Hand-over note, after my visit to a parcel and e-commerce warehouse.

They want pickers to stand still and the shelves to come to them. They need a low floor robot that drives under a loaded shelf, lifts it, carries it to a picking station and brings it back. Volume is 3,000 robots a year.

**Shelf (fixed)**
- 1,220 x 1,020 mm, up to 1,000 kg all told
- Flat underside 295 to 310 mm above the floor, with a code label at its centre
- 920 mm clear between the legs
- Load centre up to 1.2 m above the floor and 100 mm off the middle
- Feet at least 10 mm clear of a flat floor while carried

**Driving**
- 1.5 m/s laden, 1.8 m/s empty
- Follows a grid of floor codes; stops within 10 mm
- Turns on the spot inside a 1.22 m circle while the shelf keeps its heading
- Turns the shelf a quarter turn in 4 s; lifts in 4 s
- Floor joints have steps up to 5 mm

**People nearby**
- To ISO 3691-4
- Sees an obstacle 2.5 m ahead
- Laden, at full speed and with power lost, stops within 2 m
- Stop buttons at both ends take a 250 N blow
- Someone will tread on it by mistake: 800 N on a heel must not break it. It need not serve as a step
- No gap may open for fingers or goods as it lifts

**Duty**
- Eight-hour shift on one charge, -10 to 45 °C, dry but dusty, with the odd spill
- At most 210 kg, for their mezzanine hoist
- Battery and worn tyres changed on site with hand tools

**Money and maker**
Works cost should stay under 8,000 dollars, with tooling paid back in the first year. Our plant builds industrial vehicles. It has no furnace for ageing light alloys, and assembly is by hand.

---

**What the shelf dictates**

The lowest shelf leaves 295 mm. I set the lowered height at 275 mm, which gives 20 mm for uneven floors. The highest shelf is then 35 mm above the carrying face. Add 10 mm under its feet, 3 mm of sinking under load and about 8 mm of tilt in a hard stop, and the lift needs 56 mm. I take 60.

I estimate the robot at 175 kg, so 1,175 kg rolls and the floor carries 11.5 kN. About 50 kg of the robot rises with the shelf, so the lift works against 10.3 kN. With the load 100 mm to one side, the lifting points 132 mm off the centreline on that side share 10.3 x (0.5 + 100/264) = 9.05 kN.

The ends are arcs about the turning axis, so the turning circle equals the length of 1,095 mm.

**Lifting without blocking the view**

A single central ram is the obvious lift. It would stand where a camera must look up at the shelf's label, and it would take 9.81 kN x 0.1 m = 981 N m of tilting moment on one column. Four jack screws leave the centre free, but they need four nuts and a drive tying them together, and they hold the load only by friction or a brake.

I choose a crank linkage. Two cranks of 30 mm throw pull rods along both sides. The rods swing four bell-crank levers with equal 70 mm arms, and short links push the frame up. Half a turn gives 60 mm. Both ends of the stroke are dead centres, so the load stands there without motor torque. Two 20 mm columns guide the frame.

Torque peaks at mid-stroke: 10.3 kN x 0.03 m = 309 N m. A 750 W servo on a 160:1 planetary gearbox and a 40:22 gear pair gives 420 N m at the crank, limited by the gearbox, and makes the stroke in about 3 s. Each crank seat may pass 9.05 kN x 0.03 m = 270 N m, so the seats are pressed, keyed and drawn up by an end screw.

Levers and rods are S355 plate, faced on both sides to 20 and 7 mm so that the stacks close whatever the plate's tolerance. The pins run in dry composite bushes, which need no grease in dust.

**Keeping the drive wheels on the floor**

Two driven 200 mm wheels on the middle axis let the robot turn on the spot, and four sprung castors carry the rest. Bolted rigidly, a drive wheel of the empty robot would hang free over a 5 mm step. So each drive unit slides on two vertical rods under springs.

One spring stage cannot serve both states. The coils and the unit's own weight press each wheel down with 0.57 kN, or 0.63 kN once a full shelf has sunk the chassis 3 mm. At a friction of 0.5 that is 630 N of grip, while a 2 m stop from 1.5 m/s needs 1,175 x 0.56 = 660 N. Coils preloaded for 1.85 kN a wheel would push with 3.7 kN on a robot that weighs 1.7 kN, and lift it off its castors when empty.

So a polyurethane buffer stands inside each coil with a 1 mm gap. The same 3 mm compresses it by 2 mm. Two buffers of 300 N/mm add 1.2 kN, and the wheel bears about 1.85 kN. Grip becomes 1,850 N.

Accelerating at 0.5 m/s² takes 590 N, and rolling at 1.5% about 170 N. Two 1 kW servos on 15:1 right-angle gearboxes give 43 N m each, or 860 N at the treads, and 2 m/s. The gearbox's taper roller bearings carry the wheel directly. Spring-applied brakes give 60 N m a wheel, 1,200 N in all, so the laden robot stops in 1.1 m.

In that stop a load 100 mm forward tips with 1.2 kN m against 9.81 x 0.226 = 2.2 kN m about the front castors.

**Turning the shelf, not the cables**

The carrying plate sits on a four-point ball slewing ring, which takes the tilting moment in one bearing. The shelf's inertia is 1,000 x (1.22² + 1.02²)/12 = 211 kg m². A 400 W servo at 120:1 gives 135 N m. With 20 N m allowed for friction, a quarter turn takes 3.4 s. In a stop, a load 100 mm off centre twists with 102 N m, and the brake holds 156. Nothing electrical turns, so there is no slip ring.

**The gap that must not open**

A plate rising 60 mm would bare a slot all round. Its rim is 40 mm deep, and a loose steel ring hangs round it on six headless screws. Lowered, the ring stands in a gutter. Raised, it laps 9 mm over the rim and still reaches 3 mm into the shell. The gutter catches spills, drains through the wheel openings, and carries the shell's inner edge under a foot.

**What 3,000 a year and the price allow**

Metre-long injection moulds would not pay back in a year, so the shell and end panels are vacuum-formed ABS. That asks for leaning sides and trimmed edges. Lenses, button panels and ledges are small enough to mould.

A welded steel chassis would need dozens of pads at different heights, each jigged by hand. One A356 casting brings them all and saves weight. Plate, lift frame and drive carriers are A356 too, with 1.5° of draft. We cannot age the alloy, so the castings arrive in T6. Ribs that feed melt to heavy places are 18 mm wide, most others 11.

Brackets, bumper rails and skirts are laser-cut sheet. Motors, gearboxes, slewing ring, castors, scanner, drives and the 48 V, 40 Ah battery are bought.

**Wiring and building order**

Motor power runs through an 80 A fuse and two contactors in series. Cable loops cross the suspension and the lift. They are tied on both sides of the joint, except the left wheel motor's, which is tied on the chassis side only. Its outlets take the flexing, so it still needs a band saddle like the right motor's. A safety controller reads stop buttons, contact edges and scanner.

The main units drop in from above: castors, crank gear, drive units, electrics, battery, then the lift frame with its turning drive. Skirts and covers follow, and the plate with its centre cover goes on last. For service the battery comes out backward with the turntable in place, once the covers and the charging bracket are off. It has to rise 22 mm to pass over the bumper, so the lift is raised and the rear gutter comes off too. A worn wheel drops through a 206 x 58 mm opening in the floor.

**Check against the visit note**

- Fit under the shelf: met, 275 mm high under 295; 833 mm wide over the flank screws, between legs 920 apart.
- Turning circle: met, 1,095 mm against 1,220. Heading is held by counter-rotation.
- 1,000 kg lifted in 4 s: met by the sums, about 3 s.
- Feet clear by 10 mm: met on the highest shelf, 22 mm standing and about 14 mm at the worst foot in a braked stop.
- Speeds: met, 1.5 m/s laden and 2 m/s empty, where 1.8 is asked.
- Quarter turn: met by the sums, 3.4 s, or 3.5 with the load off centre, of the 4 allowed.
- Power-off stop: met by the sums with a centred load on a level floor, 1.1 m plus the brakes' delay, within 2 m. A load to one side takes grip from one wheel; to be tested.
- Obstacle at 2.5 m: met for what reaches the scanner's level, about 180 mm up; it sees 3 m. Lower things are left to the contact edge, but after its touch the robot still runs 1.1 m: missed. A depth camera must watch the floor ahead and stop the robot; its reach and price have to be worked out.
- 10 mm positioning and ISO 3691-4: to be tested.
- 5 mm steps: the springs have the travel for them in steady running; crossing is to be tested. Missed from a standstill with both front castors against a step: 2 x 1.95 kN x 0.58 = 2.3 kN, against 1.85 of grip. It then sounds its speaker, as no scanner watches the rear, backs off at creep and takes a run-up, whose length has to be tested. Missed too in a hard stop with an off-centre load, which takes 4 of the castors' remaining 8 mm; the step then puts a castor on its stop. The castors need over 3 + 4 + 5 = 12 mm of travel instead of 11, and more height, as their wheels now stop 2 mm short of their own plate. The extra sinking of softer springs comes on top and is not yet known.
- 250 N on a stop button: a steel fork leads it into the chassis. 250 N x 56 mm over the foot's net 47 x 4 mm section gives 112 MPa; to be tested.
- 800 N misstep: to be tested. I expect the shell to sink 8 mm. The centre cover, unsupported over its inner 79 mm, and the camera pane under it must take the same heel; their stress has to be worked out first.
- No opening gap: met. The running gap stays under 5 mm even with the loose ring pushed to one side. The ring's six slots come into the open as it lifts; for the 5.5 mm heads of cap screws they would be 6 mm wide and could let in small goods or a fingertip. They are 3.6 mm wide and run on headless M3 screws; how these wear is to be tested.
- Eight hours: 1,920 Wh at a budgeted mean of 225 W gives 8.5 h with a new, warm battery; to be tested at -10 °C. Cold cells give some 80%, or 6.8 h: missed. With cells that have also aged to 80%, the pack needs at least 8 x 225 / (0.8 x 0.8) = 2,813 Wh; its room and mass are still open.
- Temperature, dust and spills: to be tested.
- Mass: 175 kg estimated against 210, to be weighed.
- On-site battery and tyre changes: met, but the battery needs the lift raised (if it is flat, the plate comes off instead) and the covers and rear gutter off, and for a wheel the shell comes off and the robot must be raised by some 175 mm. A toe jack, and stands that hold the chassis at that height, must come with it; they are not in the model yet.
- Cost: not costed. Whether it stays under 8,000 dollars, and the tooling pays back in the first year, has to be worked out from suppliers' prices before release. Formed covers, one lift motor, one-piece castings and no slip ring serve it.

Some weak spots stay open. A shelf resting on one beam alone would bring a rib of the plate to its yield, so the flat underside matters: the buyer has to be asked how flat the shelves really are, and if they aren't, the ribs must be wider, as the suspension's bridge screws leave only 3 mm under them. The chassis is thinly fed at the rear, and the first castings need X-rays. The guard ring keeps only 3.75 mm beyond each slot end and must be rolled against a backing. The buffers' stiffness needs measuring on samples.

**Steps, low obstacles and a cold battery**

The model that follows has no depth camera, no larger battery and no castors with more travel. The camera holds up any release; battery, castors and the test of the run-up hold up series delivery.

design.py (build123d, millimetres) builds the pieces and their assembly, and ends with product, the parts list, where each made piece names the folder of its shop programs. Its other words: bodies: what moves as one, the first standing still; joins: how the copies of a body hold; joints: a tree, each at 0 in the pose drawn; stops: copies that meet at the end of a range; loops: pins that close a linkage; couples: gears, screws, belts and cables; followers: pushed along until they touch; rolls: how it runs on the floor; springs: their two ends; order: each copy with the way it comes from, and how far; show: about six seconds of the product at work; along: threaded on before the wire is fixed; bends: pressed aside as the other moves; carries: the load of its use; yearly: how many are made in a year; spec: the ratings, loads, sizes and flows of such a product; drives: what moves each axis; tools: tool points with their payload; harnesses: wires and cables with their ends, holds and runs, cut to length. Part 1 of 4:

FILE: design.py
"""Goods-to-person lifting robot for 1000 kg shelves: two sprung drive wheels, a crank lift and a turntable. +X is forward."""

import functools
import math

from build123d import *


def sin(angle):
    return math.sin(math.radians(angle))


def cos(angle):
    return math.cos(math.radians(angle))


def tan(angle):
    return math.tan(math.radians(angle))


def polar(r, angle, about=(0, 0)):
    return about[0] + r * cos(angle), about[1] + r * sin(angle)


def ring(r, count, start=0, about=(0, 0)):
    return [polar(r, start + 360 * k / count, about) for k in range(count)]


def four(x, y):
    return [(x, y), (-x, y), (-x, -y), (x, -y)]


# ---- Skin
LENGTH, WIDTH, HEIGHT = 1095, 830, 275
WALL, LEAN, BLEND, SEAM = 3.5, 3, 20, 0.8  # formed wall, lean of the sides, radius round the flanks, gap between covers
END_R, PANEL_Z = 530, 85  # the end panels' lower edge
CREASE, CREASE_Z = (522.5, 500), 229  # half axes of the 45 degree chamfer at the height of its crease
RIM_R, RIM_Z = 396, 265  # the shell's opening for the turntable
SHOULDER = (6.6, 30)  # slope of the shoulder toward the ends and toward the flanks
SEAM_R, SEAM_Y, SEAM_CORNER = 499, 400, 40  # the end panels' upper edge, from above
PANEL_X, PANEL_RAKE, PANEL_TOP, PANEL_CORNER = 209, 22, 234.5, 20  # their raked edge on the flank, and its upper corner
TAB_Z, TAB_CORNER = 56, 12  # the flank laps over the skirt
FLANK_SCREW_X, FLANK_SCREW_Z = 172, 71
FLANK_SEAT = (12, 0.4)  # spot face under each flank screw
PANEL_SCREW_A, PANEL_SCREW_Z = 17, 93
WING_TAB, WING_SCREW, WING_EDGE, WING_THREAD, WING_LUG = (82, 28, 4), (190, 102), 12, 14, 30  # holds each tip of an end panel
LEDGE, LEDGES = (12, 18, 4, 24), [(15, 247.2), (27, 244.2)]  # carry the shell on the end panels: shelf, drop, wall and width; angle and height
CORNER_LEDGE, CORNER_LEDGES = (8, 4.8, 4, 30), [(35, 241.3), (43, 238.2)]  # the same, above the lenses
WINDOW, WINDOW_Z, WINDOW_CORNER = (160, 56), 180, 4.5
BEZEL_BACK, BEZEL_CLEAR, BEZEL_SCREW_Y, BEZEL_DRAFT = 490, (128, 50), 71, 3
CORNER_A, CORNER_Z = 40, 160  # lights and buttons face this way; their outlines are (along the wall, height above CORNER_Z, corner radius)
LIGHT = [(-82, -69, 5), (135, -67, 22), (130, 62, 16), (-82, 70, 9), (-82, 53, 6), (76, 45, 12), (76, -44, 9), (-82, -53, 5)]
LENS_GAP, LENS_FLANGE, LENS_BACK = 0.3, 5, 5.5
LENS_NOTCH = (-86.6, 61)  # the flange is notched where it crosses the panel's formed crease
LIGHT_BOARD = [(-80, -68), (100, -52), (100, 52), (-80, 68), (-80, 48), (70, 38), (70, -38), (-80, -48)]
LIGHT_BOARD_N, LIGHT_PLUG, LIGHT_SCREWS = 497, (77, 0), [(-72, -60), (-72, 60), (88, 0)]
RECESS_FROM, RECESS_H, RECESS_FLOOR = -88, 58, 510
STOP_U, STOP_WELL_D, STOP_FLOOR, STOP_HOLE = 30, 48, 500, 22.3  # IEC 60947-5-1 panel hole
STOP_BACK, STOP_BRACKET, STOP_SLOT = 490, (28, 56), 27  # a steel fork behind each stop button leads a blow into the chassis
BUTTONS, BUTTON_HOLE = [(-34, 15), (-34, -15), (-62, 0)], 16.2
MOULD_WALL, BOND_FLANGE, BOND_LINE = 2.5, 7, 0.15
LINING = WALL + BOND_LINE
SKIRT_Z, SKIRT_H, SKIRT_T, SKIRT_Y, HEM = 42, 42, 2, 407.9, 12  # SKIRT_Y and RAIL_R are inner faces
RAIL_R = 529
RAIL_SCREWS, EDGE_LEAD_A, EDGE_LEAD_HOLE = (-45, -27, -9, 9, 27, 45), 13, 12  # behind the contact edge
RAIL_A = math.degrees(math.asin((SKIRT_Y + SKIRT_T) / RAIL_R))
SKIRT_L = 2 * RAIL_R * cos(RAIL_A)
SKIRT_SEAM = 1.5  # each skirt is welded to one rail and ends so far short of the other
SKIRT_SLOT, SKIRT_REST_X = 11, 295  # slots at the flank screws, and lugs behind the skirts' ends
EDGE_Z, EDGE_H, EDGE_A = 62, 18, 50  # contact edge
EDGE_CARRIER, EDGE_CARRIER_A = (16, 7.5, 1.5, 10), 48  # its C-rail: height, depth, wall and mouth
EDGE_BARB = 0.7  # of the foot that snaps into it

# ---- Turntable
PLATE_R, PAD_T = 393, 4
PLATE_TOP = HEIGHT - PAD_T
PADS, PAD_RADII, PAD_GAP = 12, (275, 381), 18
COVER_R, OPENING_R, COVER_H, COVER_WALL, COVER_RIM = 214, 99, 7, 3, 18
GROOVES, GROOVE_A, GROOVE_W, GROOVE_DEPTH = 6, 15, 10, 4
COVER_SCREW_R, FIXTURE_R = 203, 224
DECK_T, PLATE_EDGE, PLATE_RIBS, PLATE_RIB_W = 7, 40, 12, 10
RIB_RELIEF = 8  # outside the home target the ribs step up, to pass over the suspension's bridge screws with the lift down
# The plate's deep rim and a loose ring round it telescope, so that the lift opens no slot: raised, the ring laps 9 over the rim and reaches 3 into the shell
PLATE_LIP, APRON_R, APRON_T = 3, 389.5, 6  # the rim stands in under a lip
APRON_Z = PLATE_TOP - PLATE_EDGE
SHROUD_R, SHROUD_T, SHROUD_H, SHROUD_SLOT, SHROUD_WEB = 390.3, 2, 39, 3.6, 3.75  # the loose ring: inner face, sheet, height, slots and the web at their ends
SHROUD_PINS, SHROUD_PIN_Z, SHROUD_STUD = 6, APRON_Z + 4, (3, 8, 3)  # headless M3 screws run in its slots, too narrow for a fingertip: diameter, length and how far they stand out
# A gutter under the gap round the plate drains through the wheel openings, and its wall carries the shell's inner edge under a foot:
# 800 N on a heel sink a shoulder 8 mm, and no ledge takes over 220 N
GUTTER_RADII, GUTTER_Z, GUTTER_LIP, GUTTER_TOP = (378, 398, 416), 224, 9, 260.3  # radii of lip, wall and flange
GUTTER_T, GUTTER_WALL, GUTTER_FLANGE, GUTTER_HOLE = 2.5, 3, 4, 7.5
GUTTER_A, GUTTER_Y, GUTTER_RELIEF = 78, 398, (50, 256)  # its ends are cut back under the flanks: the wall from this angle on, to this height
STANDOFF_R, STANDOFF_AS, STANDOFF = 408, (24.3, 72), (10, 120, 8)  # across flats, length and stud
GLIDE = (12, 1)  # the lowered ring stands on four of these
HUB_RADII, REGISTER = (178, 232), 0.1  # REGISTER comes off the radius of the slewing ring's spigots
COVER_THREAD, FIXTURE_THREAD = 9, 14
MODULE, BACKLASH = 3, 0.15  # all gears
RING_TEETH, TURN_TEETH = 144, 24
RING_Z, RING_H, RING_STEP = 208, 24, 4  # slewing ring: seat, height of each ring, rise of the outer one
RING_BORE, RING_RACE, RING_INNER_PCD, RING_OUTER_PCD, RING_SCREWS = 316, 372, 336, 404, 12
HUB_Z = RING_Z + RING_STEP + RING_H
COVER_Z = PLATE_TOP - COVER_H
TURN_A, HOME_A, HOME_R, TARGET_Z = 64, -30, 250, 241
TURN_AT, HOME_AT = polar(MODULE * (RING_TEETH + TURN_TEETH) / 2, TURN_A), polar(HOME_R, HOME_A)
TURN_SWING = -8  # of the turn motor, which rises inside the gutter
HOME_TIE, HOME_TIE_Z = (HOME_AT[0], HOME_AT[1] - 34), 184  # holds the home switch's lead under the frame
GUARD_R, GUARD_T, GUARD_LEGS, GUARD_SCREW, GUARD_THREAD = 47, 2, (24, 32), 14, 10  # round the turn pinion, on the frame's arm
TURN_SPIGOT, TURN_PCD, TURN_SHAFT, TURN_KEY = 50, 70, 16, (5, 2.3)  # 60 mm gearbox face, DIN 6885 key
PINION_RECESS, WASHER_ROOM, PINION_GAP = 7, 11, 1.5  # for washer and screw head; the pinion runs so far under the plate's hub

# ---- Lift
STROKE, ARM, LINK_L, CONROD_L, ROD_LEAD = 60, 70, 46, 120, 50
THROW = STROKE / 2
REACH = math.sqrt(ARM**2 - THROW**2)
SWING = 2 * math.degrees(math.asin(THROW / ARM))
CRANK_Z, LINK_Y, LUG_X, AXLES = 96, 132, 160, (93, -227)
AXLE_Z = CRANK_Z + REACH
CRANK_X = AXLES[0] + ROD_LEAD + CONROD_L
LINK_A = math.degrees(math.acos((LUG_X - AXLES[0] - REACH) / LINK_L))
LUG_Z = AXLE_Z - THROW + LINK_L * sin(LINK_A)
EYE_T, EYE_R, CHEEK_T, CHEEK_R, WAIST, SIDE_PLAY = 20, 20, 7, 18, 22, 0.3  # bushed eyes between pairs of cheeks, all machined on both faces
PIN_D, BUSH_D, RUN, TIGHT = 20, 23, 0.04, 0.04  # RUN comes off a running shaft, TIGHT goes on a pressed one
PIN_HEAD, PIN_TAIL, LEAD_IN = (25, 3), 4.5, 0.5
PIN_GRIP = EYE_T + 2 * (CHEEK_T + SIDE_PLAY)
CLIP_GROOVE, CLIP_T = (19, 1.3), 1.2  # DIN 471
AXLE_D, AXLE_FLATS, AXLE_SEAT_Y, AXLE_SEAT_W = 30, 22, 85, 38
SHEAR_SLEEVE, SLEEVE_SEAT, SPRING_PIN_WALL = (14, 16), 8.5, 1.5  # round each axle screw, for the rods' pull of 2.6 kN
SHAFT_D, SHAFT_END, SHAFT_KEY, KEY_L, KEY_H = 35, 30, (8, 3.3), 20, 7  # crankshaft, DIN 6885 key
# A seat passes 270 N m at most. In its H6 bore it is 0.047 tight at least and holds 340 N m; the end screw's 30 kN on the shoulder add 60, and the key times the cranks
SEAT_TIGHT, SEAT_L, END_THREAD = 0.06, 21, 22
END_WASHER, END_RECESS = (35, 5), (35.5, 3.5)  # sunk, as the connecting rod sweeps over it
WEB_Y, WEB_T, WEB_R = 94, 25, 30  # crank and gears
CRANK_TEETH, LIFT_TEETH, PINION_A = 40, 22, 53
PINION_OFF = polar(MODULE * (CRANK_TEETH + LIFT_TEETH) / 2, PINION_A)
LIFT_SPIGOT, LIFT_PCD, LIFT_SHAFT, LIFT_KEY = 80, 100, 32, (10, 3.3)  # 115 mm gearbox face, DIN 6885 key
LIFT_HUB = (52, 50)  # the pinion's hub and its whole length: 100 MPa on the key at the rated torque
BLOCK_Y, BLOCK_T, BLOCK_Z, BLOCK_FOOT, BLOCK_R, BLOCK_BORE = 79, 25, 68, 22, 27, 39  # crankshaft bearings
GEAR_BLOCK_FEET, BLOCK_FEET = (-42, 128), (-64, 64)
GEAR_BLOCK_DOWELS, BLOCK_DOWELS = (-25, 108), (-30, 30)
SWITCH_OFF = 42  # lift switches, each side of the crankshaft
FRAME_R, FRAME_T, FRAME_HOLE_R, FRAME_SPIGOT, BEAM_X, BEAM_Z, BEAM_W = 186, 12, 70, 3, 120, 182, 12
FRAME_Z, FRAME_GATE = RING_Z - FRAME_T, 1.5 - FRAME_R  # its gate is milled off flat
PANE_R, PANE_T, PANE_SCREW_R = 92, 4, 81  # keeps hands and goods out of the lift, over the upper camera
COLUMN_X, COLUMN_Z, COLUMN_BUSHES, COLUMN_BORE = 135, 110, (0, 39), 21  # lift guides; the lowered frame stands on their towers

# ---- Drive units and castors
TRACK, WHEEL_D, WHEEL_W = 650, 200, 50
TREAD, WHEEL_RIM, WHEEL_WEB = 7.5, 7, 12
WHEEL_PILOT, WHEEL_PCD, WHEEL_SCREWS, WHEEL_HOLES = 32, 48, 8, (118, 32)
CARRIER_Y, CARRIER_T, CARRIER_DEPTH, ARCH_RADII, ARCH_TOP = 283, 14, 65, (107, 122), 116
DRIVE_SPIGOT, DRIVE_PCD, MOTOR_TILT, MOTOR_IN, MOTOR_FROM = 90, 108, 15, 73, 105
ROD_X, ROD_Z, ROD_L, ROD_SEAT_Z, POST_AT = 135, 44, 186, 64, (-104, 264)
SLEEVE_W, SLEEVE_SPAN, GUIDE_FLANGE = 48, (-28, 56), (30, 1.5)  # a flanged bush in each end of a sleeve
# Two stages: empty, the coil springs press each wheel down with 0.57 kN. 1000 kg sinks the chassis 3 mm on its sprung castors, onto the buffers:
# a wheel then bears 1.85 kN and a castor 1.95 kN, with 11 and 8 mm of travel left. For floors with steps up to 5 mm, and a load whose centre lies
# at most 1.2 m above the floor and 100 mm off the axis: a stop on the brakes then takes 4 of the castors' 8 mm.
SPRING_D, SPRING_WIRE, SPRING_COILS, SPRING_FREE = 44, 4, 4, 94  # 10 N/mm
BUFFER_D, BUFFER_WALL, BUFFER_TAPER, BUFFER_GAP = 32, 5.5, 0.7, 1  # polyurethane of 95 Shore A inside each coil, 300 N/mm
BRIDGE_Z, BRIDGE_T = ROD_Z + ROD_L, 8
SPRING_Z = WHEEL_D / 2 + SLEEVE_SPAN[1]
BUFFER_Z = SPRING_Z + GUIDE_FLANGE[1] + BUFFER_GAP
TRAVEL = (ROD_SEAT_Z + GUIDE_FLANGE[1] - WHEEL_D / 2 - SLEEVE_SPAN[0], BRIDGE_Z - WHEEL_D / 2 - ARCH_TOP)
CASTOR_X, CASTOR_Y = 346, 233
CASTORS = four(CASTOR_X, CASTOR_Y)
CASTOR_H, CASTOR_WHEEL, CASTOR_TRAIL, CASTOR_HOLES = 96, 75, 20, 39
CASTOR_BARREL, CASTOR_SPRING, CASTOR_DISCS, CASTOR_TRAVEL = (70, 31), (-5.5, 28), (25.4, 50), 11  # ten discs DIN 2093 B 50 in series
WELL_R, WELL_WALL, WELL_SCREW_R, WELL_TIE_R, CASTOR_PLATE_T, CASTOR_PLATE_HOLE = 70, 8, 82, 55, 8, 72

# ---- Chassis and electrics
FLOOR_Z, FLOOR_T, FLOOR_R, FLOOR_Y, LUG_UNDER = 27, 8, 500, 385, 44
RIB_Z, RIB_W, TIE_POST_Z, CAST_DRAFT = 60, 11, 100, 1.5
CROSS_Z, CROSS_W = 66, 15  # the two cross members that reach the suspension's rods
FEED_W = 18  # the ribs that lead melt from the risers to the rim and to the bosses of wells and battery
# Such a rib lies in the rim, from the battery's boss to the end panel's lug; the rear one is lighter, as it is fed under the cable's tunnel
RIM_FEED_RADII, RIM_FEED_AS = (FLOOR_R - 6, FLOOR_R - 5), (5, PANEL_SCREW_A)  # front and rear; angles of its ends
CROSSING_CORE = (6, 8, 10)  # lightens the two rib crossings under the battery: radius at floor and mouth, and depth
ROOT_FILLET, ROOT_BEVEL, BAY_CORNER, PLINTH = 4, 3, 8, 1.5  # of the bays between the ribs; what rises above the ribs stands in by PLINTH
# Two spines carry the lever axles and the crankshaft's blocks; they are widest where they dip to the blocks, under 1.1 kN m
SPINE_Y, SPINE_INSIDE = 89.5, [(-272, 76), (20, 76), (135, 54), (225, 54), (320, 68.5), (406, 68.5)]  # outer face, and inner face as (x, y)
SPINE_TOP = [(-268, RIB_Z, 0), (-240, 108, 10), (120, 108, 20), (172, BLOCK_Z, 30)]  # (x, z, radius) up to the blocks' pad
PAD_X = 184  # where that pad begins
NOTCH, EYE_HOLE_R = (176, 268), 42  # openings for wheel and floor camera
GEAR_SUMP, GEAR_SUMP_W = [(132, 37.5), (72, 31)], WEB_T + 7  # milled with the blocks' pads: length and floor of each step of the crank gear's closed hollow
TUNNEL_X, TUNNEL_W, TUNNEL_Z, TUNNEL_TIE_Y = -316, 22, 44, 106  # the wheel drive's supply crosses under the battery, through two ribs
FLOOR_PANE_R, FLOOR_PANE_SEAT = 50, (101, 4.5)  # closes the floor camera's opening, in a rebate from below
WHEEL_DROP, WHEEL_DROP_Y = (208, 60), 333  # a worn wheel comes out downward
DRAINS = [(x - 65, y) for x, y in four(115, 42)]  # also hold the casting on the machine
RAIL_THREAD, COVER_LUG_THREAD = 12, 18
LOW_Z, HIGH_Z = 42, 62  # seats of the equipment
BATTERY, BATTERY_X, BATTERY_FEET = (180, 260, 156), -372, (100, 45)  # it comes out backward over the bumper, with the turntable in place
BATTERY_FOOT_T, SHOULDER_SCREW = 9.8, (10, 10)  # its slotted front foot slides under two ISO 7379 screws
DRIVE, DRIVES = (120, 58, 78), [(-235, -341), (235, 341)]
SAFETY, SAFETY_AT = (110, 58, 50), (235, -341)
CONVERTER, CONVERTER_AT = (74, 74, 30), (-198, -205)
CHOPPER, CHOPPER_AT, CHOPPER_Z = (74, 74, 36), (-205, 198), 39  # on a milled pad, so that the chassis cools it
EARTH_AT, STRAP_AT, STRAP = (-440, -150), (-ROD_X, 45), (20, 3, 45)  # bonding screw; the earthing strap under the floor: width, thickness and trail
CONTACTORS, CONTACTOR_FEET, STUD_PITCH, STUD_Z = [(-243, 336), (-189, 336)], 28, 22, 100
POSTS, FUSE_PITCH, BAR_T = [(-305, 336), (-216, 290)], 51, 2
BOOT, BOOT_AT, BOOT_WALL = (154, 45, 22), (-242, 345.5, 98), 2  # covers the five live studs
BOOT_SOCKET, BOOT_RIBS = (5.7, 9, 6), (-243.5, -188)  # sockets that grip the studs' ends: bore, outside and depth; the barriers' x
BOOT_NOTCHES, BOOT_NOTCH_H = [(-306, 323, 16, 10), (-176, 323, 34, 14), (-166, 366, 22, 22)], 14  # for the wires: middle and size
LIVE_LUGS = {"battery": (0, 260), "wheels": (4, 245), "chopper": (4, 285), "lift": (4, 70)}  # stud, and the way the wire leaves
SPEAKER_AT, SPEAKER_FEET = (202, 14), 38
BOARD, BOARD_AT, BOARD_Z, BOARD_HOLES, BOARD_T = (120, 116), (190, -220), 74, (55, 53), 1.6
RADIO_AT, RADIO_SOCKET, AERIAL, AERIAL_AT = (-27, 42.25), (-4.5, 10.5, 3.2), (30, 12, 0.8), (58, 26)  # the aerial sticks to the front panel, over a wing tab
SHEET_T = 4  # brackets; inner bend radius the same
BRACKET_FOOT, BRACKET_SCREWS, SENSOR, SENSOR_EARS = (120, 34), (508, 45), (92, 46), (55, 12)  # SENSOR is the charging port's case
SCANNER, SCANNER_Z, SCANNER_OUT = (80, 95), 108, 26  # side and height of a safety scanner, whose base stands behind the panel, under the window
BRACKET_CROWN = (62, 249.5)  # half width and height of the edge that carries the shell under a foot
BRACKET_TIES = (49, 28)  # slots for cable ties
CAMERA, CAMERA_ZS, CAMERA_FOOT_Z, CAMERA_SCREWS = (44, 28), (126, 160), 100, (-56, 13)
LAMP_D, LAMP_BORE, LAMP_SCREW_R, LAMP_RISE = 62, 22, 17, 16
POLARISER_T, POLARISER_BORE, POLARISER_GAP, ANALYSER_W = 2, 18.5, 5, 20  # crossed polarisers over lamp and lens put out the lamp's mirror image in the pane
SWITCH_L = 50  # M12 proximity switches
SADDLE = (14, 18, 10)  # cable tie mounts; their places are (x, y, z, direction of the bundle)
FLOOR_TIES = [*[(x, y, TIE_POST_Z, 0) for x, y in four(100, 373)], (425, -102, HIGH_Z, 90), (425, 50, HIGH_Z, 90), (192, -30, CROSS_Z, 0), (108, -30, CROSS_Z, 0),
              (CRANK_X, -6, LOW_Z, 0), (-245, -292, HIGH_Z, 0), (200, 215, HIGH_Z, 90)]
WELL_TIES = [(*polar(WELL_TIE_R, a, at), CASTOR_H + CASTOR_PLATE_T, way) for at, ties in zip(CASTORS, (((0, 90), (270, 20)), ((0, 75), (90, 0), (180, 90)), ((0, 105), (180, 90)), ((0, 90), (270, 0))))
             for a, way in ties]
LOOP_TIES = [(228, 284, HIGH_Z, 0), (-185, -284, 145, 10), (263, -176, TIE_POST_Z, 90)]  # fixed ends of the loops to turn motor, right wheel motor and home switch
TUNNEL_TIES = [(TUNNEL_X, s * TUNNEL_TIE_Y, FLOOR_Z + FLOOR_T, 90) for s in (1, -1)]

# ---- Standards: ISO 261 pitch, ISO 273 clearance hole, ISO 4762 head and key
PITCH = {3: 0.5, 4: 0.7, 5: 0.8, 6: 1, 8: 1.25, 10: 1.5}
TAP_DRILL = {3: 2.5, 4: 3.3, 5: 4.2, 6: 5, 8: 6.8, 10: 8.5}
CLEAR = {3: 3.4, 4: 4.5, 5: 5.5, 6: 6.6, 8: 9, 10: 11}
CAP_HEAD = {3: (5.5, 2.5), 5: (8.5, 4), 6: (10, 5), 8: (13, 6), 10: (16, 8)}
COUNTERBORE = {5: (10, 5.5), 6: (11, 6.5), 8: (15, 9)}
SUNK_HEAD = {5: 11.2, 10: 22.4}  # ISO 10642

UP = (Align.CENTER, Align.CENTER, Align.MIN)
DOWN = (Align.CENTER, Align.CENTER, Align.MAX)
SIDES = (1, -1)
ENDS = (Rot(0, 0, 0), Rot(0, 0, 180))
FLIP = Rot(180, 0, 0)


# ---- Places
def facing(angle, r, z):
    """A place on the outside: its Z points outward, its Y up."""
    return Plane((*polar(r, angle), z), x_dir=(-sin(angle), cos(angle), 0), z_dir=(cos(angle), sin(angle), 0)).location


def upright(x, y, z, angle=0):
    """A place in a plane of the lift linkage: its X points forward, its Y up, then turned by angle."""
    return Pos(x, y, z) * Rot(90, 0, 0) * Rot(0, 0, angle)


def across(x, y, z, way):
    """A place whose Z points to the left (1) or right (-1), its Y up."""
    return Pos(x, y, 0) * facing(90 * way, 0, z)


def feet(at, size):
    return [(at[0] + s * (size[0] / 2 + 7), at[1]) for s in SIDES]


RODS = [(x, s * y) for s in SIDES for x, y in ((ROD_X, TRACK / 2), (-ROD_X, TRACK / 2), POST_AT)]
SPRING_RODS = RODS[:2] + RODS[3:5]
COLUMNS = [(s * COLUMN_X, 0) for s in SIDES]
AXLE_SEATS = [(x, s * AXLE_SEAT_Y) for x in AXLES for s in SIDES]
WELL_SCREWS = [p for c in CASTORS for p in ring(WELL_SCREW_R, 4, about=c)]
STOP_SCREWS = [WELL_SCREWS[1], WELL_SCREWS[11]]
BLOCK_SCREWS = [(CRANK_X + x, s * BLOCK_Y) for s, row in zip(SIDES, (GEAR_BLOCK_FEET, BLOCK_FEET)) for x in row]
DOWELS = [(CRANK_X + x, s * BLOCK_Y) for s, row in zip(SIDES, (GEAR_BLOCK_DOWELS, BLOCK_DOWELS)) for x in row]
BATTERY_STUDS, BATTERY_SCREWS = [[(BATTERY_X + e * BATTERY_FEET[0], s * BATTERY_FEET[1]) for s in SIDES] for e in SIDES]
LOW_SCREWS = [*feet(DRIVES[0], DRIVE), *feet(DRIVES[1], DRIVE), *feet(SAFETY_AT, SAFETY), *ring(SPEAKER_FEET, 2, 0, SPEAKER_AT),
              *[p for c in CONTACTORS for p in ring(CONTACTOR_FEET, 2, 90, c)]]
HIGH_SCREWS = [*feet(CONVERTER_AT, CONVERTER), *four(*BRACKET_SCREWS)]
CAMERA_FEET = [(CAMERA_SCREWS[0], s * CAMERA_SCREWS[1]) for s in SIDES]
BOARD_SCREWS = [(BOARD_AT[0] + x, BOARD_AT[1] + y) for x, y in four(*BOARD_HOLES)]
LIFT_SCREWS = [polar(LIFT_PCD / 2, PINION_A + a, PINION_OFF) for a in (-120, -60, 0, 60, 120)]
PANEL_SCREWS = [e * facing(s * PANEL_SCREW_A, END_R - (PANEL_SCREW_Z - PANEL_Z) * tan(LEAN), PANEL_SCREW_Z) * Rot(-LEAN, 0, 0) for e in ENDS for s in SIDES]
FLANK_SCREWS = [across(x, s * (WIDTH / 2 - (FLANK_SCREW_Z - TAB_Z) * tan(LEAN) - FLANK_SEAT[1]), FLANK_SCREW_Z, s) for x, s in four(FLANK_SCREW_X, 1)]
WING_SCREWS = [across(x, s * (WIDTH / 2 - LINING - (WING_SCREW[1] - TAB_Z) * tan(LEAN)), WING_SCREW[1], s) * Rot(-LEAN, 0, 180 * (s * x > 0)) for x, s in four(WING_SCREW[0], 1)]
GUARD = Pos(*TURN_AT, FRAME_Z) * Rot(0, 0, TURN_A)
GUARD_SCREWS = [across(-GUARD_SCREW, s * GUARD_R, FRAME_T / 2, s) for s in SIDES]
LUG_EYES = [across(x, s * (LINK_Y + EYE_T / 2), LUG_Z, s) for x, s in four(LUG_X, 1)]
PANE_SCREWS = ring(PANE_SCREW_R, 4, 45)
EDGE_LEAD = facing(-EDGE_LEAD_A, RAIL_R - 4, EDGE_Z)
RAIL_SEATS = [e * facing(a, RAIL_R, EDGE_Z) for e in ENDS for a in RAIL_SCREWS]
SHROUD_Z = GUTTER_Z + GUTTER_T + GLIDE[1]
SHROUD_ANGLES = [360 * (k + 0.5) / SHROUD_PINS for k in range(SHROUD_PINS)]
SHROUD_SCREWS = [facing(a, APRON_R, SHROUD_PIN_Z) for a in SHROUD_ANGLES]
SHROUD_TRAVEL = [SHROUD_PIN_Z - SHROUD_Z - SHROUD_H / 2 - s * (SHROUD_H / 2 - SHROUD_WEB - SHROUD_STUD[0] / 2) for s in SIDES]
STANDOFF_Z = GUTTER_Z - STANDOFF[1]
WELL_STANDOFFS, RIM_STANDOFFS = [four(*polar(STANDOFF_R, a)) for a in STANDOFF_AS]
STANDOFF_HOLES = four(WELL_STANDOFFS[0][0] - CASTOR_X, WELL_STANDOFFS[0][1] - CASTOR_Y)
GUTTER_HOLES = [polar(STANDOFF_R, s * a) for a in STANDOFF_AS for s in SIDES]
CHOPPER_FEET, CHOPPER_PAD = ring(CHOPPER[0] / 2 + 7, 2, 90, CHOPPER_AT), (CHOPPER[1] + 4, CHOPPER[0] + 30)
TURN_SCREWS = ring(TURN_PCD / 2, 4, 45 + TURN_SWING, TURN_AT)
STUDS = [POSTS[0], *[p for c in CONTACTORS for p in ring(STUD_PITCH / 2, 2, 180, c)], POSTS[1]]

# The chassis's bosses: places, radius, height, milled or left as cast, thread and its depth
BOSSES = [(WELL_SCREWS, 10, CASTOR_H, True, 8, 15), (AXLE_SEATS, 16, AXLE_Z - AXLE_FLATS / 2, True, 10, 31), (BLOCK_SCREWS, 9, BLOCK_Z, True, 10, 21),
          (RODS, 16, ROD_SEAT_Z, True, 0, 0), (COLUMNS, 18, COLUMN_Z, True, 0, 0), (BATTERY_STUDS + BATTERY_SCREWS, 10, HIGH_Z, False, 8, 18),
          (LOW_SCREWS, 7, LOW_Z, False, 5, 10), (POSTS, 13, LOW_Z, False, 6, 9), ([*HIGH_SCREWS, EARTH_AT], 8, HIGH_Z, False, 5, 11),
          (CAMERA_FEET, 8, CAMERA_FOOT_Z, False, 5, 11), (BOARD_SCREWS, 3.75, BOARD_Z, False, 3, 8),
          *[([p[:2] for p in FLOOR_TIES + LOOP_TIES if p[2] == z], 7, z, False, 4, 9) for z in sorted({p[2] for p in FLOOR_TIES + LOOP_TIES})]]
CROSSINGS = [(-CASTOR_X, s * BLOCK_Y) for s in SIDES]
FEED_RIBS = [*[rib for a, b in (((CASTOR_X, BLOCK_Y), (FLOOR_R, BLOCK_Y)), ((CASTOR_X, BLOCK_Y), CASTORS[0]), ((ROD_X, POST_AT[1]), (CASTOR_X, POST_AT[1])))
               for rib in zip(four(*a), four(*b))],
             *[[polar(e * r, s * angle) for angle in RIM_FEED_AS] for e, r in zip(SIDES, RIM_FEED_RADII) for s in SIDES],
             *[(at, (AXLES[1], at[1])) for at in CROSSINGS], *[(stud, (stud[0], s * BLOCK_Y)) for stud, s in zip(BATTERY_STUDS, SIDES)]]
CHASSIS_RIBS = [*[rib for a, b in (((0, BLOCK_Y), (CASTOR_X, BLOCK_Y)), ((ROD_X, 0), (ROD_X, FLOOR_Y)), ((CASTOR_X, 0), (CASTOR_X, BLOCK_Y))) for rib in zip(four(*a), four(*b))],
                *[(post, (-ROD_X, post[1])) for post in (*RODS[2::3], HIGH_SCREWS[0])], AXLE_SEATS[2:], *zip(AXLE_SEATS[2:], CASTORS[1:3]),
                *[(at, (-FLOOR_R, at[1])) for at in BATTERY_SCREWS], *[(post[:2], (post[0], s * POST_AT[1])) for post, s in zip(LOOP_TIES[:2], SIDES)]]
TOWERS = [(CASTORS, WELL_R + WELL_WALL, CASTOR_H), *[(points, r, z) for points, r, z, milled, *_ in BOSSES if milled]]


# ---- Shared features
def bore(d, depth, mode=Mode.SUBTRACT):
    """A hole down from each current place."""
    Cylinder(d / 2, depth, align=DOWN, mode=mode)


def stepped(wide, first, narrow, depth, mode=Mode.SUBTRACT):
    """A hole of two diameters down from each current place."""
    with BuildPart(mode=Mode.PRIVATE) as tool:
        revolve(section((0, 0), (wide / 2, 0), (wide / 2, -first), (narrow / 2, -first), (narrow / 2, -depth), (0, -depth)), Axis.Z)
    add(tool.part, mode=mode)


def tapped(d, depth, mode=Mode.SUBTRACT):
    stepped(d, depth, TAP_DRILL[d], depth + 3 * PITCH[d], mode)


def counterbored(d, depth):
    stepped(*COUNTERBORE[d], CLEAR[d], depth)


def lead_in(d):
    Cone(d / 2, d / 2 + LEAD_IN, LEAD_IN, align=DOWN, mode=Mode.SUBTRACT)


def at_height(points, z):
    return [(x, y, z) for x, y in points]


def boss(r, height, draft=CAST_DRAFT):
    """A drafted boss whose top lies at each current place."""
    Cone(r + height * tan(draft), r, height, align=DOWN)


def rounded(corners):
    """A polygon through (x, y, corner radius)."""
    with BuildSketch() as outline:
        Polygon(*[c[:2] for c in corners], align=None)
        for x, y, r in corners:
            if r:
                fillet(outline.vertices().sort_by_distance((x, y, 0))[0], r)
    return outline.sketch


def section(*points):
    """The half section (radius, z) of a turned piece."""
    with BuildSketch(Plane.XZ) as half:
        Polygon(*points, align=None)
    return half.sketch


def gear_outline(teeth):
    """Involute teeth of 20 degrees, one of them on +X."""
    pitch_r = MODULE * teeth / 2
    base, root, tip = pitch_r * cos(20), pitch_r - 1.25 * MODULE, pitch_r + MODULE
    involute = lambda r: math.degrees(math.tan(math.acos(base / r)) - math.acos(base / r))
    half = lambda r: 90 / teeth - math.degrees(BACKLASH / 2 / pitch_r) + involute(pitch_r) - involute(r)
    radii = [max(base, root) + (tip - max(base, root)) * f for f in (0, 0.1, 0.35, 0.65, 1)]
    with BuildSketch() as outline:
        with BuildLine():
            for a in (360 * k / teeth for k in range(teeth)):
                for s in SIDES:
                    Spline(*[polar(r, a + s * half(r)) for r in radii])
                    if base > root:
                        Line(polar(root, a + s * half(base)), polar(base, a + s * half(base)))
                CenterArc((0, 0), tip, a - half(tip), 2 * half(tip))
                CenterArc((0, 0), root, a + half(radii[0]), 360 / teeth - 2 * half(radii[0]))
        make_face()
    return outline.sketch


def keyed(d, key):
    """A bore or shaft with its key (width, height over the shaft) on +X."""
    with BuildSketch() as outline:
        Circle(d / 2)
        Rectangle(d / 2 + key[1], key[0], align=(Align.MIN, Align.CENTER))
    return outline.sketch


def clip_end(z):
    """The end of a 20 mm pin from its circlip groove at z on."""
    r, root = (PIN_D - RUN) / 2, CLIP_GROOVE[0] / 2
    return [(r, z), (root, z), (root, z + CLIP_GROOVE[1]), (r, z + CLIP_GROOVE[1]), (r, z + PIN_TAIL - 1), (r - 1, z + PIN_TAIL), (0, z + PIN_TAIL)]


# ---- Skin
@functools.cache
def end_wall(depth):
    """The round body, depth under its surface."""
    with BuildPart() as wall:
        low, high = 30 - depth, RIM_Z + 4 - depth
        revolve(section((0, low), *[(END_R - depth - (z - PANEL_Z) * tan(LEAN), z) for z in (low, high)], (0, high)), Axis.Z)
    return wall.part.rotate(Axis.Z, 90)


@functools.cache
def skin(depth):
    """The whole body as one solid, depth under its surface: round wall, chamfer, shoulder and two flat flanks."""
    with BuildPart() as hull:
        add(end_wall(depth))
        for z in (20, 280):
            with BuildSketch(Plane.XY.offset(z)):
                Ellipse(*[r - depth / cos(45) + CREASE_Z - z for r in CREASE])
        loft(ruled=True, mode=Mode.INTERSECT)
        for z in (20, RIM_Z + 3 - depth):
            with BuildSketch(Plane.XY.offset(z)):
                Circle(1)
                scale(by=(*[RIM_R + (RIM_Z - z - depth / cos(a)) / tan(a) for a in SHOULDER], 1))
        loft(ruled=True, mode=Mode.INTERSECT)
        with BuildSketch(Plane.YZ):
            Trapezoid(WIDTH - 2 * depth + 2 * TAB_Z * tan(LEAN), 300, 90 - LEAN, align=(Align.CENTER, Align.MIN))
        extrude(amount=600, both=True, mode=Mode.INTERSECT)
        flanks = [f for f in hull.faces().filter_by(GeomType.PLANE) if abs(f.normal_at().Y) > 0.9]
        fillet([e for f in flanks for e in f.edges() if e.center().Z > SKIRT_Z], BLEND - depth)
    return hull.part


def flank_outline(gap):
    low, high = [PANEL_X - gap + (z - PANEL_Z) * tan(PANEL_RAKE) for z in (TAB_Z, PANEL_TOP + gap)]
    half = [(low, TAB_Z, TAB_CORNER), (high, PANEL_TOP + gap, PANEL_CORNER + gap), (high + 17, PANEL_TOP + gap, 0), (high + 17, HEIGHT, 0)]
    return rounded(half + [(-x, z, r) for x, z, r in half[::-1]])


def crown_outline(gap):
    with BuildSketch() as crown:
        Circle(SEAM_R - gap)
        Rectangle(LENGTH, 2 * (SEAM_Y - gap), mode=Mode.INTERSECT)
        fillet([v for v in crown.vertices() if abs(v.Y) > 1], SEAM_CORNER - gap)
    return crown.sketch


def shell_zone(gap):
    """The room that the shell takes of the skin; the end panels take the rest."""
    with BuildPart() as zone:
        extrude(Plane.XZ * flank_outline(gap), WIDTH, both=True)
        extrude(Pos(0, 0, PANEL_Z) * crown_outline(gap), HEIGHT)
    return zone.part


def light_outline(grow=0):
    with BuildSketch() as outline:
        add(rounded(LIGHT))
        if grow:
            offset(amount=grow)
    return outline.sketch


def recess_outline(grow=0):
    half = RECESS_H / 2 + grow
    with BuildSketch() as outline:
        add(rounded([(RECESS_FROM - grow, -half, 6 + grow), (STOP_U, -half, 0), (STOP_U, half, 0), (RECESS_FROM - grow, half, 6 + grow)]))
        with Locations((STOP_U, 0)):
            Circle(half)
    return outline.sketch


def window_outline(grow=0):
    with BuildSketch() as outline:
        RectangleRounded(WINDOW[0] + 2 * grow, WINDOW[1] + 2 * grow, WINDOW_CORNER + grow)
    return outline.sketch


def drafted(outline, grow, z0, z1, draft):
    """An outline from z0 to z1, grown by grow at z0 and opening toward z1."""
    with BuildPart() as prism:
        loft([Pos(0, 0, z0) * outline(grow), Pos(0, 0, z1) * outline(grow + (z1 - z0) * tan(draft))], ruled=True)
    return prism.part


CORNER, MIDDLE = facing(CORNER_A, 0, CORNER_Z), facing(0, 0, WINDOW_Z)


def make_shell():
    with BuildPart() as shell:
        add(skin(0))
        add(skin(WALL), mode=Mode.SUBTRACT)
        add(shell_zone(SEAM), mode=Mode.INTERSECT)
        Cylinder(RIM_R, HEIGHT, align=UP, mode=Mode.SUBTRACT)
        with Locations(*FLANK_SCREWS):
            Hole(CLEAR[6] / 2, 2 * WALL)
            Cylinder(FLANK_SEAT[0] / 2, WALL, align=UP, mode=Mode.SUBTRACT)
    return shell.part


def make_end_panel():
    with BuildPart() as panel:
        add(skin(0))
        add(skin(WALL), mode=Mode.SUBTRACT)
        with Locations((PANEL_X / 2, 0, PANEL_Z)):
            Box(END_R, LENGTH, HEIGHT, align=(Align.MIN, Align.CENTER, Align.MIN), mode=Mode.INTERSECT)
        add(shell_zone(0), mode=Mode.SUBTRACT)
        light = extrude(CORNER * light_outline(), 600, mode=Mode.SUBTRACT)
        mirror(light, Plane.XZ, mode=Mode.SUBTRACT)
        extrude(CORNER * recess_outline(), 600, mode=Mode.SUBTRACT)
        extrude(MIDDLE * window_outline(), 600, mode=Mode.SUBTRACT)
        with Locations(*PANEL_SCREWS[:2]):
            Hole(CLEAR[6] / 2, 2 * WALL)
    return panel.part


def make_wing_tab():
    """Bonded inside an end panel's tip; its screw lies under the shell."""
    length, height, thickness = WING_TAB
    with BuildPart() as tab:
        with BuildSketch():
            with Locations((length / 2 - WING_EDGE, 0)):
                RectangleRounded(length, height, 5)
        extrude(amount=-thickness)
        CounterSinkHole(CLEAR[5] / 2, SUNK_HEAD[5] / 2, counter_sink_angle=90)
    return tab.part


def knee_ledge(shelf, drop, wall, width):
    """Bonded under an end panel's chamfer; X outward, Y up, from its knee, on which the shell's lip bears."""
    with BuildPart() as ledge:
        with BuildSketch():
            add(rounded([(0, 0, 0), (-shelf, 0, 1), (-shelf, -wall, 1), (-wall * tan(22.5), -wall, 3), (*polar(wall, 225, (drop, -drop)), 1), (drop, -drop, 1)]))
        extrude(amount=width / 2, both=True, taper=0.6)
    return ledge.part


def make_shell_ledge():
    return knee_ledge(*LEDGE)


def make_corner_ledge():
    return knee_ledge(*CORNER_LEDGE)


def ledge_place(angle, z):
    a, b = [r - LINING / cos(45) + CREASE_Z - z for r in CREASE]
    return Pos(a * cos(angle), b * sin(angle), z) * Rot(0, 0, math.degrees(math.atan2(a * sin(angle), b * cos(angle)))) * Rot(90, 0, 0)


def lens_prisms():
    """The lens's raised face, its bonding flange, and the hollow behind the face."""
    with BuildPart() as flange:
        add(drafted(light_outline, LENS_FLANGE - 0.5, 465, 535, 0.6))
        with Locations((*LENS_NOTCH, 465)):
            Cone(5.5, 4.6, 70, align=UP, mode=Mode.SUBTRACT)
    return drafted(light_outline, -LENS_GAP, 465, 535, -0.6), flange.part, drafted(light_outline, -LENS_GAP - MOULD_WALL, 465, 535, -0.6)


def lens_bosses():
    """Posts for the light board, and their pilot holes."""
    with BuildPart() as posts:
        with Locations(*at_height(LIGHT_SCREWS, LIGHT_BOARD_N)):
            Cone(3, 3.4, 36, align=UP)
        add(CORNER.inverse() * skin(WALL - 0.3), mode=Mode.INTERSECT)
    with BuildPart() as pilots:
        with Locations(*at_height(LIGHT_SCREWS, LIGHT_BOARD_N)):
            Cone(1.2, 1.04, 17, align=UP)
    return posts.part, pilots.part


@functools.cache
def make_left_lens():
    face, flange, hollow = lens_prisms()
    outer, inner, back = [CORNER.inverse() * skin(depth) for depth in (0, WALL, LENS_BACK)]
    posts, pilots = lens_bosses()
    with BuildPart() as lens:
        add(outer & face)
        add(inner & flange)
        add(back, mode=Mode.SUBTRACT)
        add(inner & hollow, mode=Mode.SUBTRACT)
        add(posts)
        add(pilots, mode=Mode.SUBTRACT)
    return lens.part


def make_right_lens():
    with BuildPart() as lens:
        mirror(make_left_lens(), Plane.YZ)
    return lens.part


def cup_hollow(outline, floor, draft=1, grow=0):
    """At its mouth it has the size of the panel's opening."""
    return drafted(outline, grow - (END_R - floor) * tan(draft) - 0.2, floor, END_R, draft)


def stop_well():
    depth = RECESS_FLOOR - STOP_FLOOR
    with BuildPart() as well:
        with Locations((STOP_U, 0, STOP_FLOOR)):
            Cone(STOP_WELL_D / 2, STOP_WELL_D / 2 + depth * tan(CAST_DRAFT), depth, align=UP)
    return well.part


def cup(outline, floor, place, draft=1):
    """A pocket behind an opening of the end panel, with a flange that is bonded to the panel's inside."""
    with BuildPart() as pocket:
        add(drafted(outline, BOND_FLANGE, floor - MOULD_WALL, END_R, 1))
        add(place.inverse() * end_wall(WALL + MOULD_WALL), mode=Mode.SUBTRACT)
        add(cup_hollow(outline, floor - MOULD_WALL, draft, MOULD_WALL))
        add(place.inverse() * end_wall(WALL), mode=Mode.INTERSECT)
        add(cup_hollow(outline, floor, draft), mode=Mode.SUBTRACT)
    return pocket.part


def make_button_panel():
    with BuildPart() as panel:
        add(cup(recess_outline, RECESS_FLOOR, CORNER))
        with Locations(Pos(STOP_U, 0, STOP_BACK) * FLIP):
            boss(STOP_WELL_D / 2 + MOULD_WALL - 0.2, RECESS_FLOOR - STOP_BACK - 1.5)
            Cone(STOP_WELL_D / 2, STOP_WELL_D / 2 + 0.2, STOP_FLOOR - MOULD_WALL - STOP_BACK, align=DOWN, mode=Mode.SUBTRACT)
        add(stop_well(), mode=Mode.SUBTRACT)
        with Locations((STOP_U, 0, STOP_FLOOR)):
            bore(STOP_HOLE, MOULD_WALL)
        with Locations(*at_height(BUTTONS, RECESS_FLOOR)):
            bore(BUTTON_HOLE, MOULD_WALL)
    return panel.part


def make_bezel():
    floor = BEZEL_BACK + MOULD_WALL
    with BuildPart() as bezel:
        add(cup(window_outline, floor, MIDDLE, BEZEL_DRAFT))
        with Locations((0, 0, floor)):
            Box(*BEZEL_CLEAR, MOULD_WALL, align=DOWN, mode=Mode.SUBTRACT)
        # the sill is open where the scanner's base passes
        with BuildSketch(Plane.XY.offset(BEZEL_BACK)):
            with Locations((0, -WINDOW[1] / 2)):
                Rectangle(SCANNER[0] + 4, 2 * BOND_FLANGE)
        extrude(amount=SCANNER_OUT + 1, taper=1, mode=Mode.SUBTRACT)
        with Locations(*at_height(ring(BEZEL_SCREW_Y, 2), floor)):
            bore(CLEAR[4] + 0.5, MOULD_WALL)
    return bezel.part


def make_bumper_rail():
    with BuildPart() as rail:
        with BuildSketch(Plane.XZ.rotated((0, 0, -RAIL_A))):
            with Locations((RAIL_R, SKIRT_Z)):
                Rectangle(SKIRT_T, SKIRT_H, align=Align.MIN)
        revolve(axis=Axis.Z, revolution_arc=2 * RAIL_A)
        with Locations(*RAIL_SEATS[: len(RAIL_SCREWS)]):
            Hole(CLEAR[6] / 2, 2 * SKIRT_T)
        with Locations(*[facing(s * EDGE_LEAD_A, RAIL_R, EDGE_Z) for s in SIDES]):
            Hole(EDGE_LEAD_HOLE / 2, 2 * SKIRT_T)
    return rail.part


def edge_carrier_section():
    """Outward from the bumper rail, and up from the middle."""
    height, depth, wall, mouth = EDGE_CARRIER
    half = [(0, height / 2), (depth, height / 2), (depth, mouth / 2), (depth - wall, mouth / 2), (depth - wall, height / 2 - wall), (wall, height / 2 - wall)]
    return half + [(x, -z) for x, z in half[::-1]]


def round_rail(profile, half_angle):
    """A section on the bumper rail, swept round it."""
    with BuildPart() as arc:
        revolve(Rot(0, 0, -half_angle) * Pos(RAIL_R + SKIRT_T, 0, EDGE_Z) * profile, Axis.Z, 2 * half_angle)
    return arc.part

def make_edge_carrier():
    """The rail's screws hold it; their heads lie behind the contact edge's foot."""
    with BuildPart() as carrier:
        add(round_rail(section(*edge_carrier_section()), EDGE_CARRIER_A))
        with Locations(*RAIL_SEATS[: len(RAIL_SCREWS)]):
            Hole(CLEAR[6] / 2, EDGE_CARRIER[1])
        with Locations(EDGE_LEAD):
            Hole(CLEAR[8] / 2, 2 * EDGE_CARRIER[1])
    return carrier.part


def skirt_slots():
    with BuildSketch() as slots:
        with Locations(*[(s * FLANK_SCREW_X, FLANK_SCREW_Z - SKIRT_Z) for s in SIDES]):
            SlotOverall(SKIRT_SLOT, CLEAR[6])
    return slots.sketch


def make_side_skirt():
    """Flat strip with a hem along its lower edge; X along it, Y up, Z outward."""
    with BuildPart() as skirt:
        with BuildSketch(Plane.YZ):
            with Locations((SKIRT_H / 2, 1.5 * SKIRT_T)):
                SlotOverall(SKIRT_H, 3 * SKIRT_T)
                Rectangle(SKIRT_H / 2, 3 * SKIRT_T, align=(Align.MIN, Align.CENTER))
                SlotOverall(SKIRT_H - 2 * SKIRT_T, SKIRT_T, mode=Mode.SUBTRACT)
            with Locations((HEM, SKIRT_T)):
                Rectangle(SKIRT_H, 3 * SKIRT_T, align=Align.MIN, mode=Mode.SUBTRACT)
        extrude(amount=SKIRT_L / 2, both=True)
        split(bisect_by=Plane.YZ.offset(SKIRT_L / 2 - SKIRT_SEAM), keep=Keep.BOTTOM)
        extrude(skirt_slots(), SKIRT_T, mode=Mode.SUBTRACT)
    return skirt.part


# ---- Turntable
def plate_casting(stock=0):
    top, under, lip = PLATE_TOP + stock, PLATE_TOP - DECK_T, PLATE_TOP - PLATE_LIP - stock
    with BuildPart() as plate:
        revolve(section((HUB_RADII[0] - 1, top), (HUB_RADII[0], HUB_Z - FRAME_SPIGOT), (COVER_R + 2, HUB_Z - FRAME_SPIGOT), (HUB_RADII[1], HUB_Z + 12), (HUB_RADII[1] + 2, under),
                        (APRON_R - APRON_T - 1, under), (APRON_R - APRON_T, APRON_Z - stock), (APRON_R + 0.7 * stock, APRON_Z - stock), (APRON_R + stock, lip), (PLATE_R + 0.9 * stock, lip),
                        (PLATE_R + stock, top)), Axis.Z)
        with BuildPart(mode=Mode.PRIVATE) as rib:
            with BuildSketch(Plane.XY.offset(under + 1)):
                with Locations((COVER_R, 0)):
                    Rectangle(APRON_R - COVER_R - 4, PLATE_RIB_W, align=(Align.MIN, Align.CENTER))
            extrude(amount=under + 1 - TARGET_Z, dir=(0, 0, -1), taper=CAST_DRAFT)
            extrude(section((HOME_R + 8, TARGET_Z), (PLATE_R, TARGET_Z), (PLATE_R, TARGET_Z + RIB_RELIEF), (HOME_R + 20, TARGET_Z + RIB_RELIEF)), PLATE_RIB_W, both=True, mode=Mode.SUBTRACT)
        with PolarLocations(0, PLATE_RIBS):
            add(rib.part)
        with Locations(Pos(*HOME_AT, TARGET_Z) * FLIP):
            boss(7, under + 1 - TARGET_Z)
    return plate.part


def make_turntable_plate():
    with BuildPart() as plate:
        add(plate_casting())
        with Locations((0, 0, PLATE_TOP)):
            bore(2 * COVER_R + 2, COVER_H)
        with BuildSketch(Plane.XY.offset(HUB_Z)):
            Circle(HUB_RADII[1])
            Circle(RING_RACE / 2 - REGISTER, mode=Mode.SUBTRACT)
        extrude(amount=-FRAME_SPIGOT, mode=Mode.SUBTRACT)
        with Locations(*at_height(ring(RING_OUTER_PCD / 2, RING_SCREWS), COVER_Z)):
            counterbored(8, COVER_Z - HUB_Z)
        with Locations(*at_height(ring(COVER_SCREW_R, GROOVES, GROOVE_A), COVER_Z)):
            tapped(4, COVER_THREAD)
        with Locations(*at_height(ring(FIXTURE_R, GROOVES, GROOVE_A), PLATE_TOP)):
            tapped(8, FIXTURE_THREAD)
        with Locations(Pos(*HOME_AT, TARGET_Z) * FLIP):
            tapped(5, FIXTURE_THREAD)
        with Locations(*SHROUD_SCREWS):
            bore(3, APRON_T + 1)
    return plate.part


def make_guard_ring():
    """Stands in the gutter until the rising plate takes it along by the ends of its slots."""
    with BuildPart() as shroud:
        Cylinder(SHROUD_R + SHROUD_T, SHROUD_H, align=UP)
        Hole(SHROUD_R)
        with BuildSketch(*[facing(a, SHROUD_R, SHROUD_H / 2) for a in SHROUD_ANGLES]):
            SlotOverall(SHROUD_H - 2 * SHROUD_WEB, SHROUD_SLOT, rotation=90)
        extrude(amount=2 * SHROUD_T, both=True, mode=Mode.SUBTRACT)
    return shroud.part


def gutter_section():
    """Radius, and height over its underside."""
    (lip, wall, flange), back, t, top = GUTTER_RADII, GUTTER_RADII[1] + GUTTER_WALL, GUTTER_T, GUTTER_TOP - GUTTER_Z
    return [(lip, 0), (flange, 0), (flange, GUTTER_FLANGE), (back, GUTTER_FLANGE), (back, top - 1), (back - 1, top), (wall, top), (wall, t),
            (lip + t, t), (lip + t, GUTTER_LIP), (lip, GUTTER_LIP)]


def make_gutter():
    start, height = GUTTER_RELIEF
    with BuildPart() as gutter:
        revolve(Rot(0, 0, -GUTTER_A) * section(*gutter_section()), Axis.Z, 2 * GUTTER_A)
        Box(LENGTH, 2 * GUTTER_Y, HEIGHT, mode=Mode.INTERSECT)
        with Locations((0, 0, height - GUTTER_Z)):
            Box(2 * GUTTER_RADII[1] * cos(start), WIDTH, HEIGHT, align=UP, mode=Mode.SUBTRACT)
        with Locations(*GUTTER_HOLES):
            Hole(GUTTER_HOLE / 2)
    return gutter.part


def make_pad():
    with BuildPart() as pad:
        with BuildSketch() as outline:
            Circle(PAD_RADII[1])
            Circle(PAD_RADII[0], mode=Mode.SUBTRACT)
            apex = (0, PAD_GAP / 2 / sin(180 / PADS))
            Polygon(apex, *[polar(END_R, 90 - s * 180 / PADS, apex) for s in SIDES], align=None, mode=Mode.INTERSECT)
            fillet(outline.vertices(), 3)
        extrude(amount=PAD_T)
    return pad.part


def groove(width, floor):
    with BuildPart() as channel:
        with BuildSketch(Plane.YZ):
            Polygon((-width / 2, floor), (width / 2, floor), (width / 2 + 1, floor + 10), (-width / 2 - 1, floor + 10), align=None)
        extrude(amount=COVER_R + 10)
    return channel.part


def cover_blank(inset):
    """The centre cover before it is hollowed, or with an inset the room under it."""
    with BuildPart() as blank:
        revolve(section((OPENING_R + inset - 0.6, -COVER_RIM - inset), (COVER_R - inset + 0.6, -COVER_RIM - inset), (COVER_R - inset, COVER_H - inset), (OPENING_R + inset, COVER_H - inset)), Axis.Z)
        with PolarLocations(0, GROOVES):
            add(groove(GROOVE_W + 2 * inset, COVER_H - GROOVE_DEPTH - inset), mode=Mode.SUBTRACT)
    return blank.part


def make_centre_cover():
    with BuildPart() as cover:
        add(cover_blank(0))
        add(cover_blank(COVER_WALL), mode=Mode.SUBTRACT)
        with BuildSketch():
            Circle(COVER_R + 10)
            Circle(OPENING_R + 10, mode=Mode.SUBTRACT)
        extrude(amount=-COVER_RIM, mode=Mode.SUBTRACT)
        with Locations(*at_height(ring(COVER_SCREW_R, GROOVES), COVER_WALL)):
            bore(CLEAR[4] + 0.5, COVER_WALL)
    return cover.part


def make_turn_pinion():
    with BuildPart() as pinion:
        extrude(gear_outline(TURN_TEETH), WEB_T)
        extrude(keyed(TURN_SHAFT, TURN_KEY), WEB_T, mode=Mode.SUBTRACT)
        with Locations(FLIP):
            lead_in(TURN_SHAFT)
        with Locations((0, 0, WEB_T)):
            bore(TURN_SHAFT + WASHER_ROOM, PINION_RECESS)
    return pinion.part


def make_pinion_guard():
    with BuildPart() as guard:
        with BuildSketch():
            for r, mode in ((GUARD_R + GUARD_T, Mode.ADD), (GUARD_R, Mode.SUBTRACT)):
                SlotCenterPoint((-GUARD_R, 0), (0, 0), 2 * r, mode=mode)
        extrude(amount=HUB_Z - FRAME_Z)
        split(bisect_by=Plane.YZ.offset(-GUARD_LEGS[1]))
        with Locations((-GUARD_LEGS[0], 0)):
            Box(GUARD_R, 3 * GUARD_R, FRAME_T + 1, align=(Align.MAX, Align.CENTER, Align.MIN), mode=Mode.SUBTRACT)
        with Locations(*GUARD_SCREWS):
            Hole(CLEAR[5] / 2, GUARD_T)
    return guard.part


# ---- Lift
def frame_casting(stock=0):
    top = RING_Z + FRAME_SPIGOT
    with BuildPart() as frame:
        with BuildSketch(Plane.XY.offset(top)):
            RectangleRounded(2 * (LUG_X + EYE_R + 4), 2 * LINK_Y + EYE_T + 12, 12)
        extrude(amount=top - FRAME_Z, dir=(0, 0, -1), taper=CAST_DRAFT)
        for a, reach, width in ((TURN_A, math.hypot(*TURN_AT), 2 * GUARD_R), (HOME_A, HOME_R, 34)):
            with BuildSketch(Plane.XY.offset(top)):
                SlotCenterPoint(polar(reach - 45, a), polar(reach, a), width)
            extrude(amount=top - FRAME_Z, dir=(0, 0, -1), taper=CAST_DRAFT)
        with BuildSketch(Plane.XY.offset(top)):
            SlotCenterPoint((Vector(HOME_AT) + Vector(HOME_TIE)) / 2, HOME_TIE, 22)
        extrude(amount=top - FRAME_Z, dir=(0, 0, -1), taper=CAST_DRAFT)
        with Locations(Pos(*HOME_TIE, HOME_TIE_Z) * FLIP):
            boss(7, FRAME_Z + 1 - HOME_TIE_Z)
        with Locations(Pos(0, 0, FRAME_Z) * FLIP):
            boss(FRAME_R, top - FRAME_Z)
        with Locations((0, 0, FRAME_Z)):
            Cone(FRAME_HOLE_R + 0.5, FRAME_HOLE_R, top - FRAME_Z, align=UP, mode=Mode.SUBTRACT)
        with Locations(Pos(*TURN_AT, FRAME_Z - stock) * FLIP):
            boss(45, FRAME_T)
        for a in range(0, 360, 90):
            with BuildSketch(Plane.XY.offset(FRAME_Z + 1)):
                with Locations(polar(LINK_Y if a % 180 else BEAM_X, a)):
                    Rectangle(BEAM_W, 2 * (LUG_X if a % 180 else LINK_Y), rotation=a)
            extrude(amount=FRAME_Z + 1 - BEAM_Z, dir=(0, 0, -1), taper=CAST_DRAFT)
        with Locations(*[Pos(x, y, COLUMN_Z - stock) * FLIP for x, y in COLUMNS]):
            boss(EYE_R, FRAME_Z + 1 - COLUMN_Z + stock)
        with BuildPart(mode=Mode.PRIVATE) as lug:
            with BuildSketch(Plane.XZ):
                Circle(EYE_R)
                Polygon(polar(EYE_R, 183), polar(EYE_R, -3), (EYE_R + 1.2, FRAME_Z + 1 - LUG_Z), (-EYE_R - 1.2, FRAME_Z + 1 - LUG_Z), align=None)
            extrude(amount=EYE_T, both=True)
            with BuildSketch(Plane.YZ):
                Polygon(*[(s * (EYE_T / 2 + stock * f), z) for s, f, z in ((-1, 0.4, -EYE_R - 1), (1, 0.4, -EYE_R - 1), (1, 1.1, EYE_R + 5), (-1, 1.1, EYE_R + 5))], align=None)
            extrude(amount=2 * EYE_R, both=True, mode=Mode.INTERSECT)
        with Locations(*at_height(four(LUG_X, LINK_Y), LUG_Z)):
            add(lug.part)
    return frame.part


def make_lift_frame():
    with BuildPart() as frame:
        add(frame_casting())
        split(bisect_by=Plane.YZ.offset(FRAME_GATE))
        with BuildSketch(Plane.XY.offset(RING_Z)):
            Circle(PLATE_R)
            Circle(RING_BORE / 2 - REGISTER, mode=Mode.SUBTRACT)
        extrude(amount=FRAME_SPIGOT, mode=Mode.SUBTRACT)
        with Locations(*at_height(ring(RING_INNER_PCD / 2, RING_SCREWS), RING_Z)):
            bore(8, FRAME_T)
        with Locations(*[Pos(x, y, COLUMN_Z) * FLIP for x, y in COLUMNS]):
            stepped(BUSH_D, COLUMN_BUSHES[1] + EYE_T, COLUMN_BORE, RING_Z + FRAME_SPIGOT - COLUMN_Z)
            lead_in(BUSH_D)
        with Locations((*TURN_AT, RING_Z)):
            bore(TURN_SPIGOT, FRAME_T)
        with Locations(*at_height(TURN_SCREWS, RING_Z)):
            counterbored(5, FRAME_T)
        with Locations((*HOME_AT, RING_Z)):
            bore(12, FRAME_T)
        with Locations(*LUG_EYES):
            bore(BUSH_D, EYE_T)
            lead_in(BUSH_D)
        with Locations(*[GUARD * p for p in GUARD_SCREWS], *[Pos(x, y, RING_Z + FRAME_SPIGOT) for x, y in PANE_SCREWS], Pos(*HOME_TIE, HOME_TIE_Z) * FLIP):
            tapped(4, GUARD_THREAD)
    return frame.part


def make_camera_pane():
    with BuildPart() as pane:
        with BuildSketch():
            Circle(PANE_R)
            with Locations(*PANE_SCREWS):
                Circle(CLEAR[4] / 2 + 0.25, mode=Mode.SUBTRACT)
        extrude(amount=PANE_T)
    return pane.part
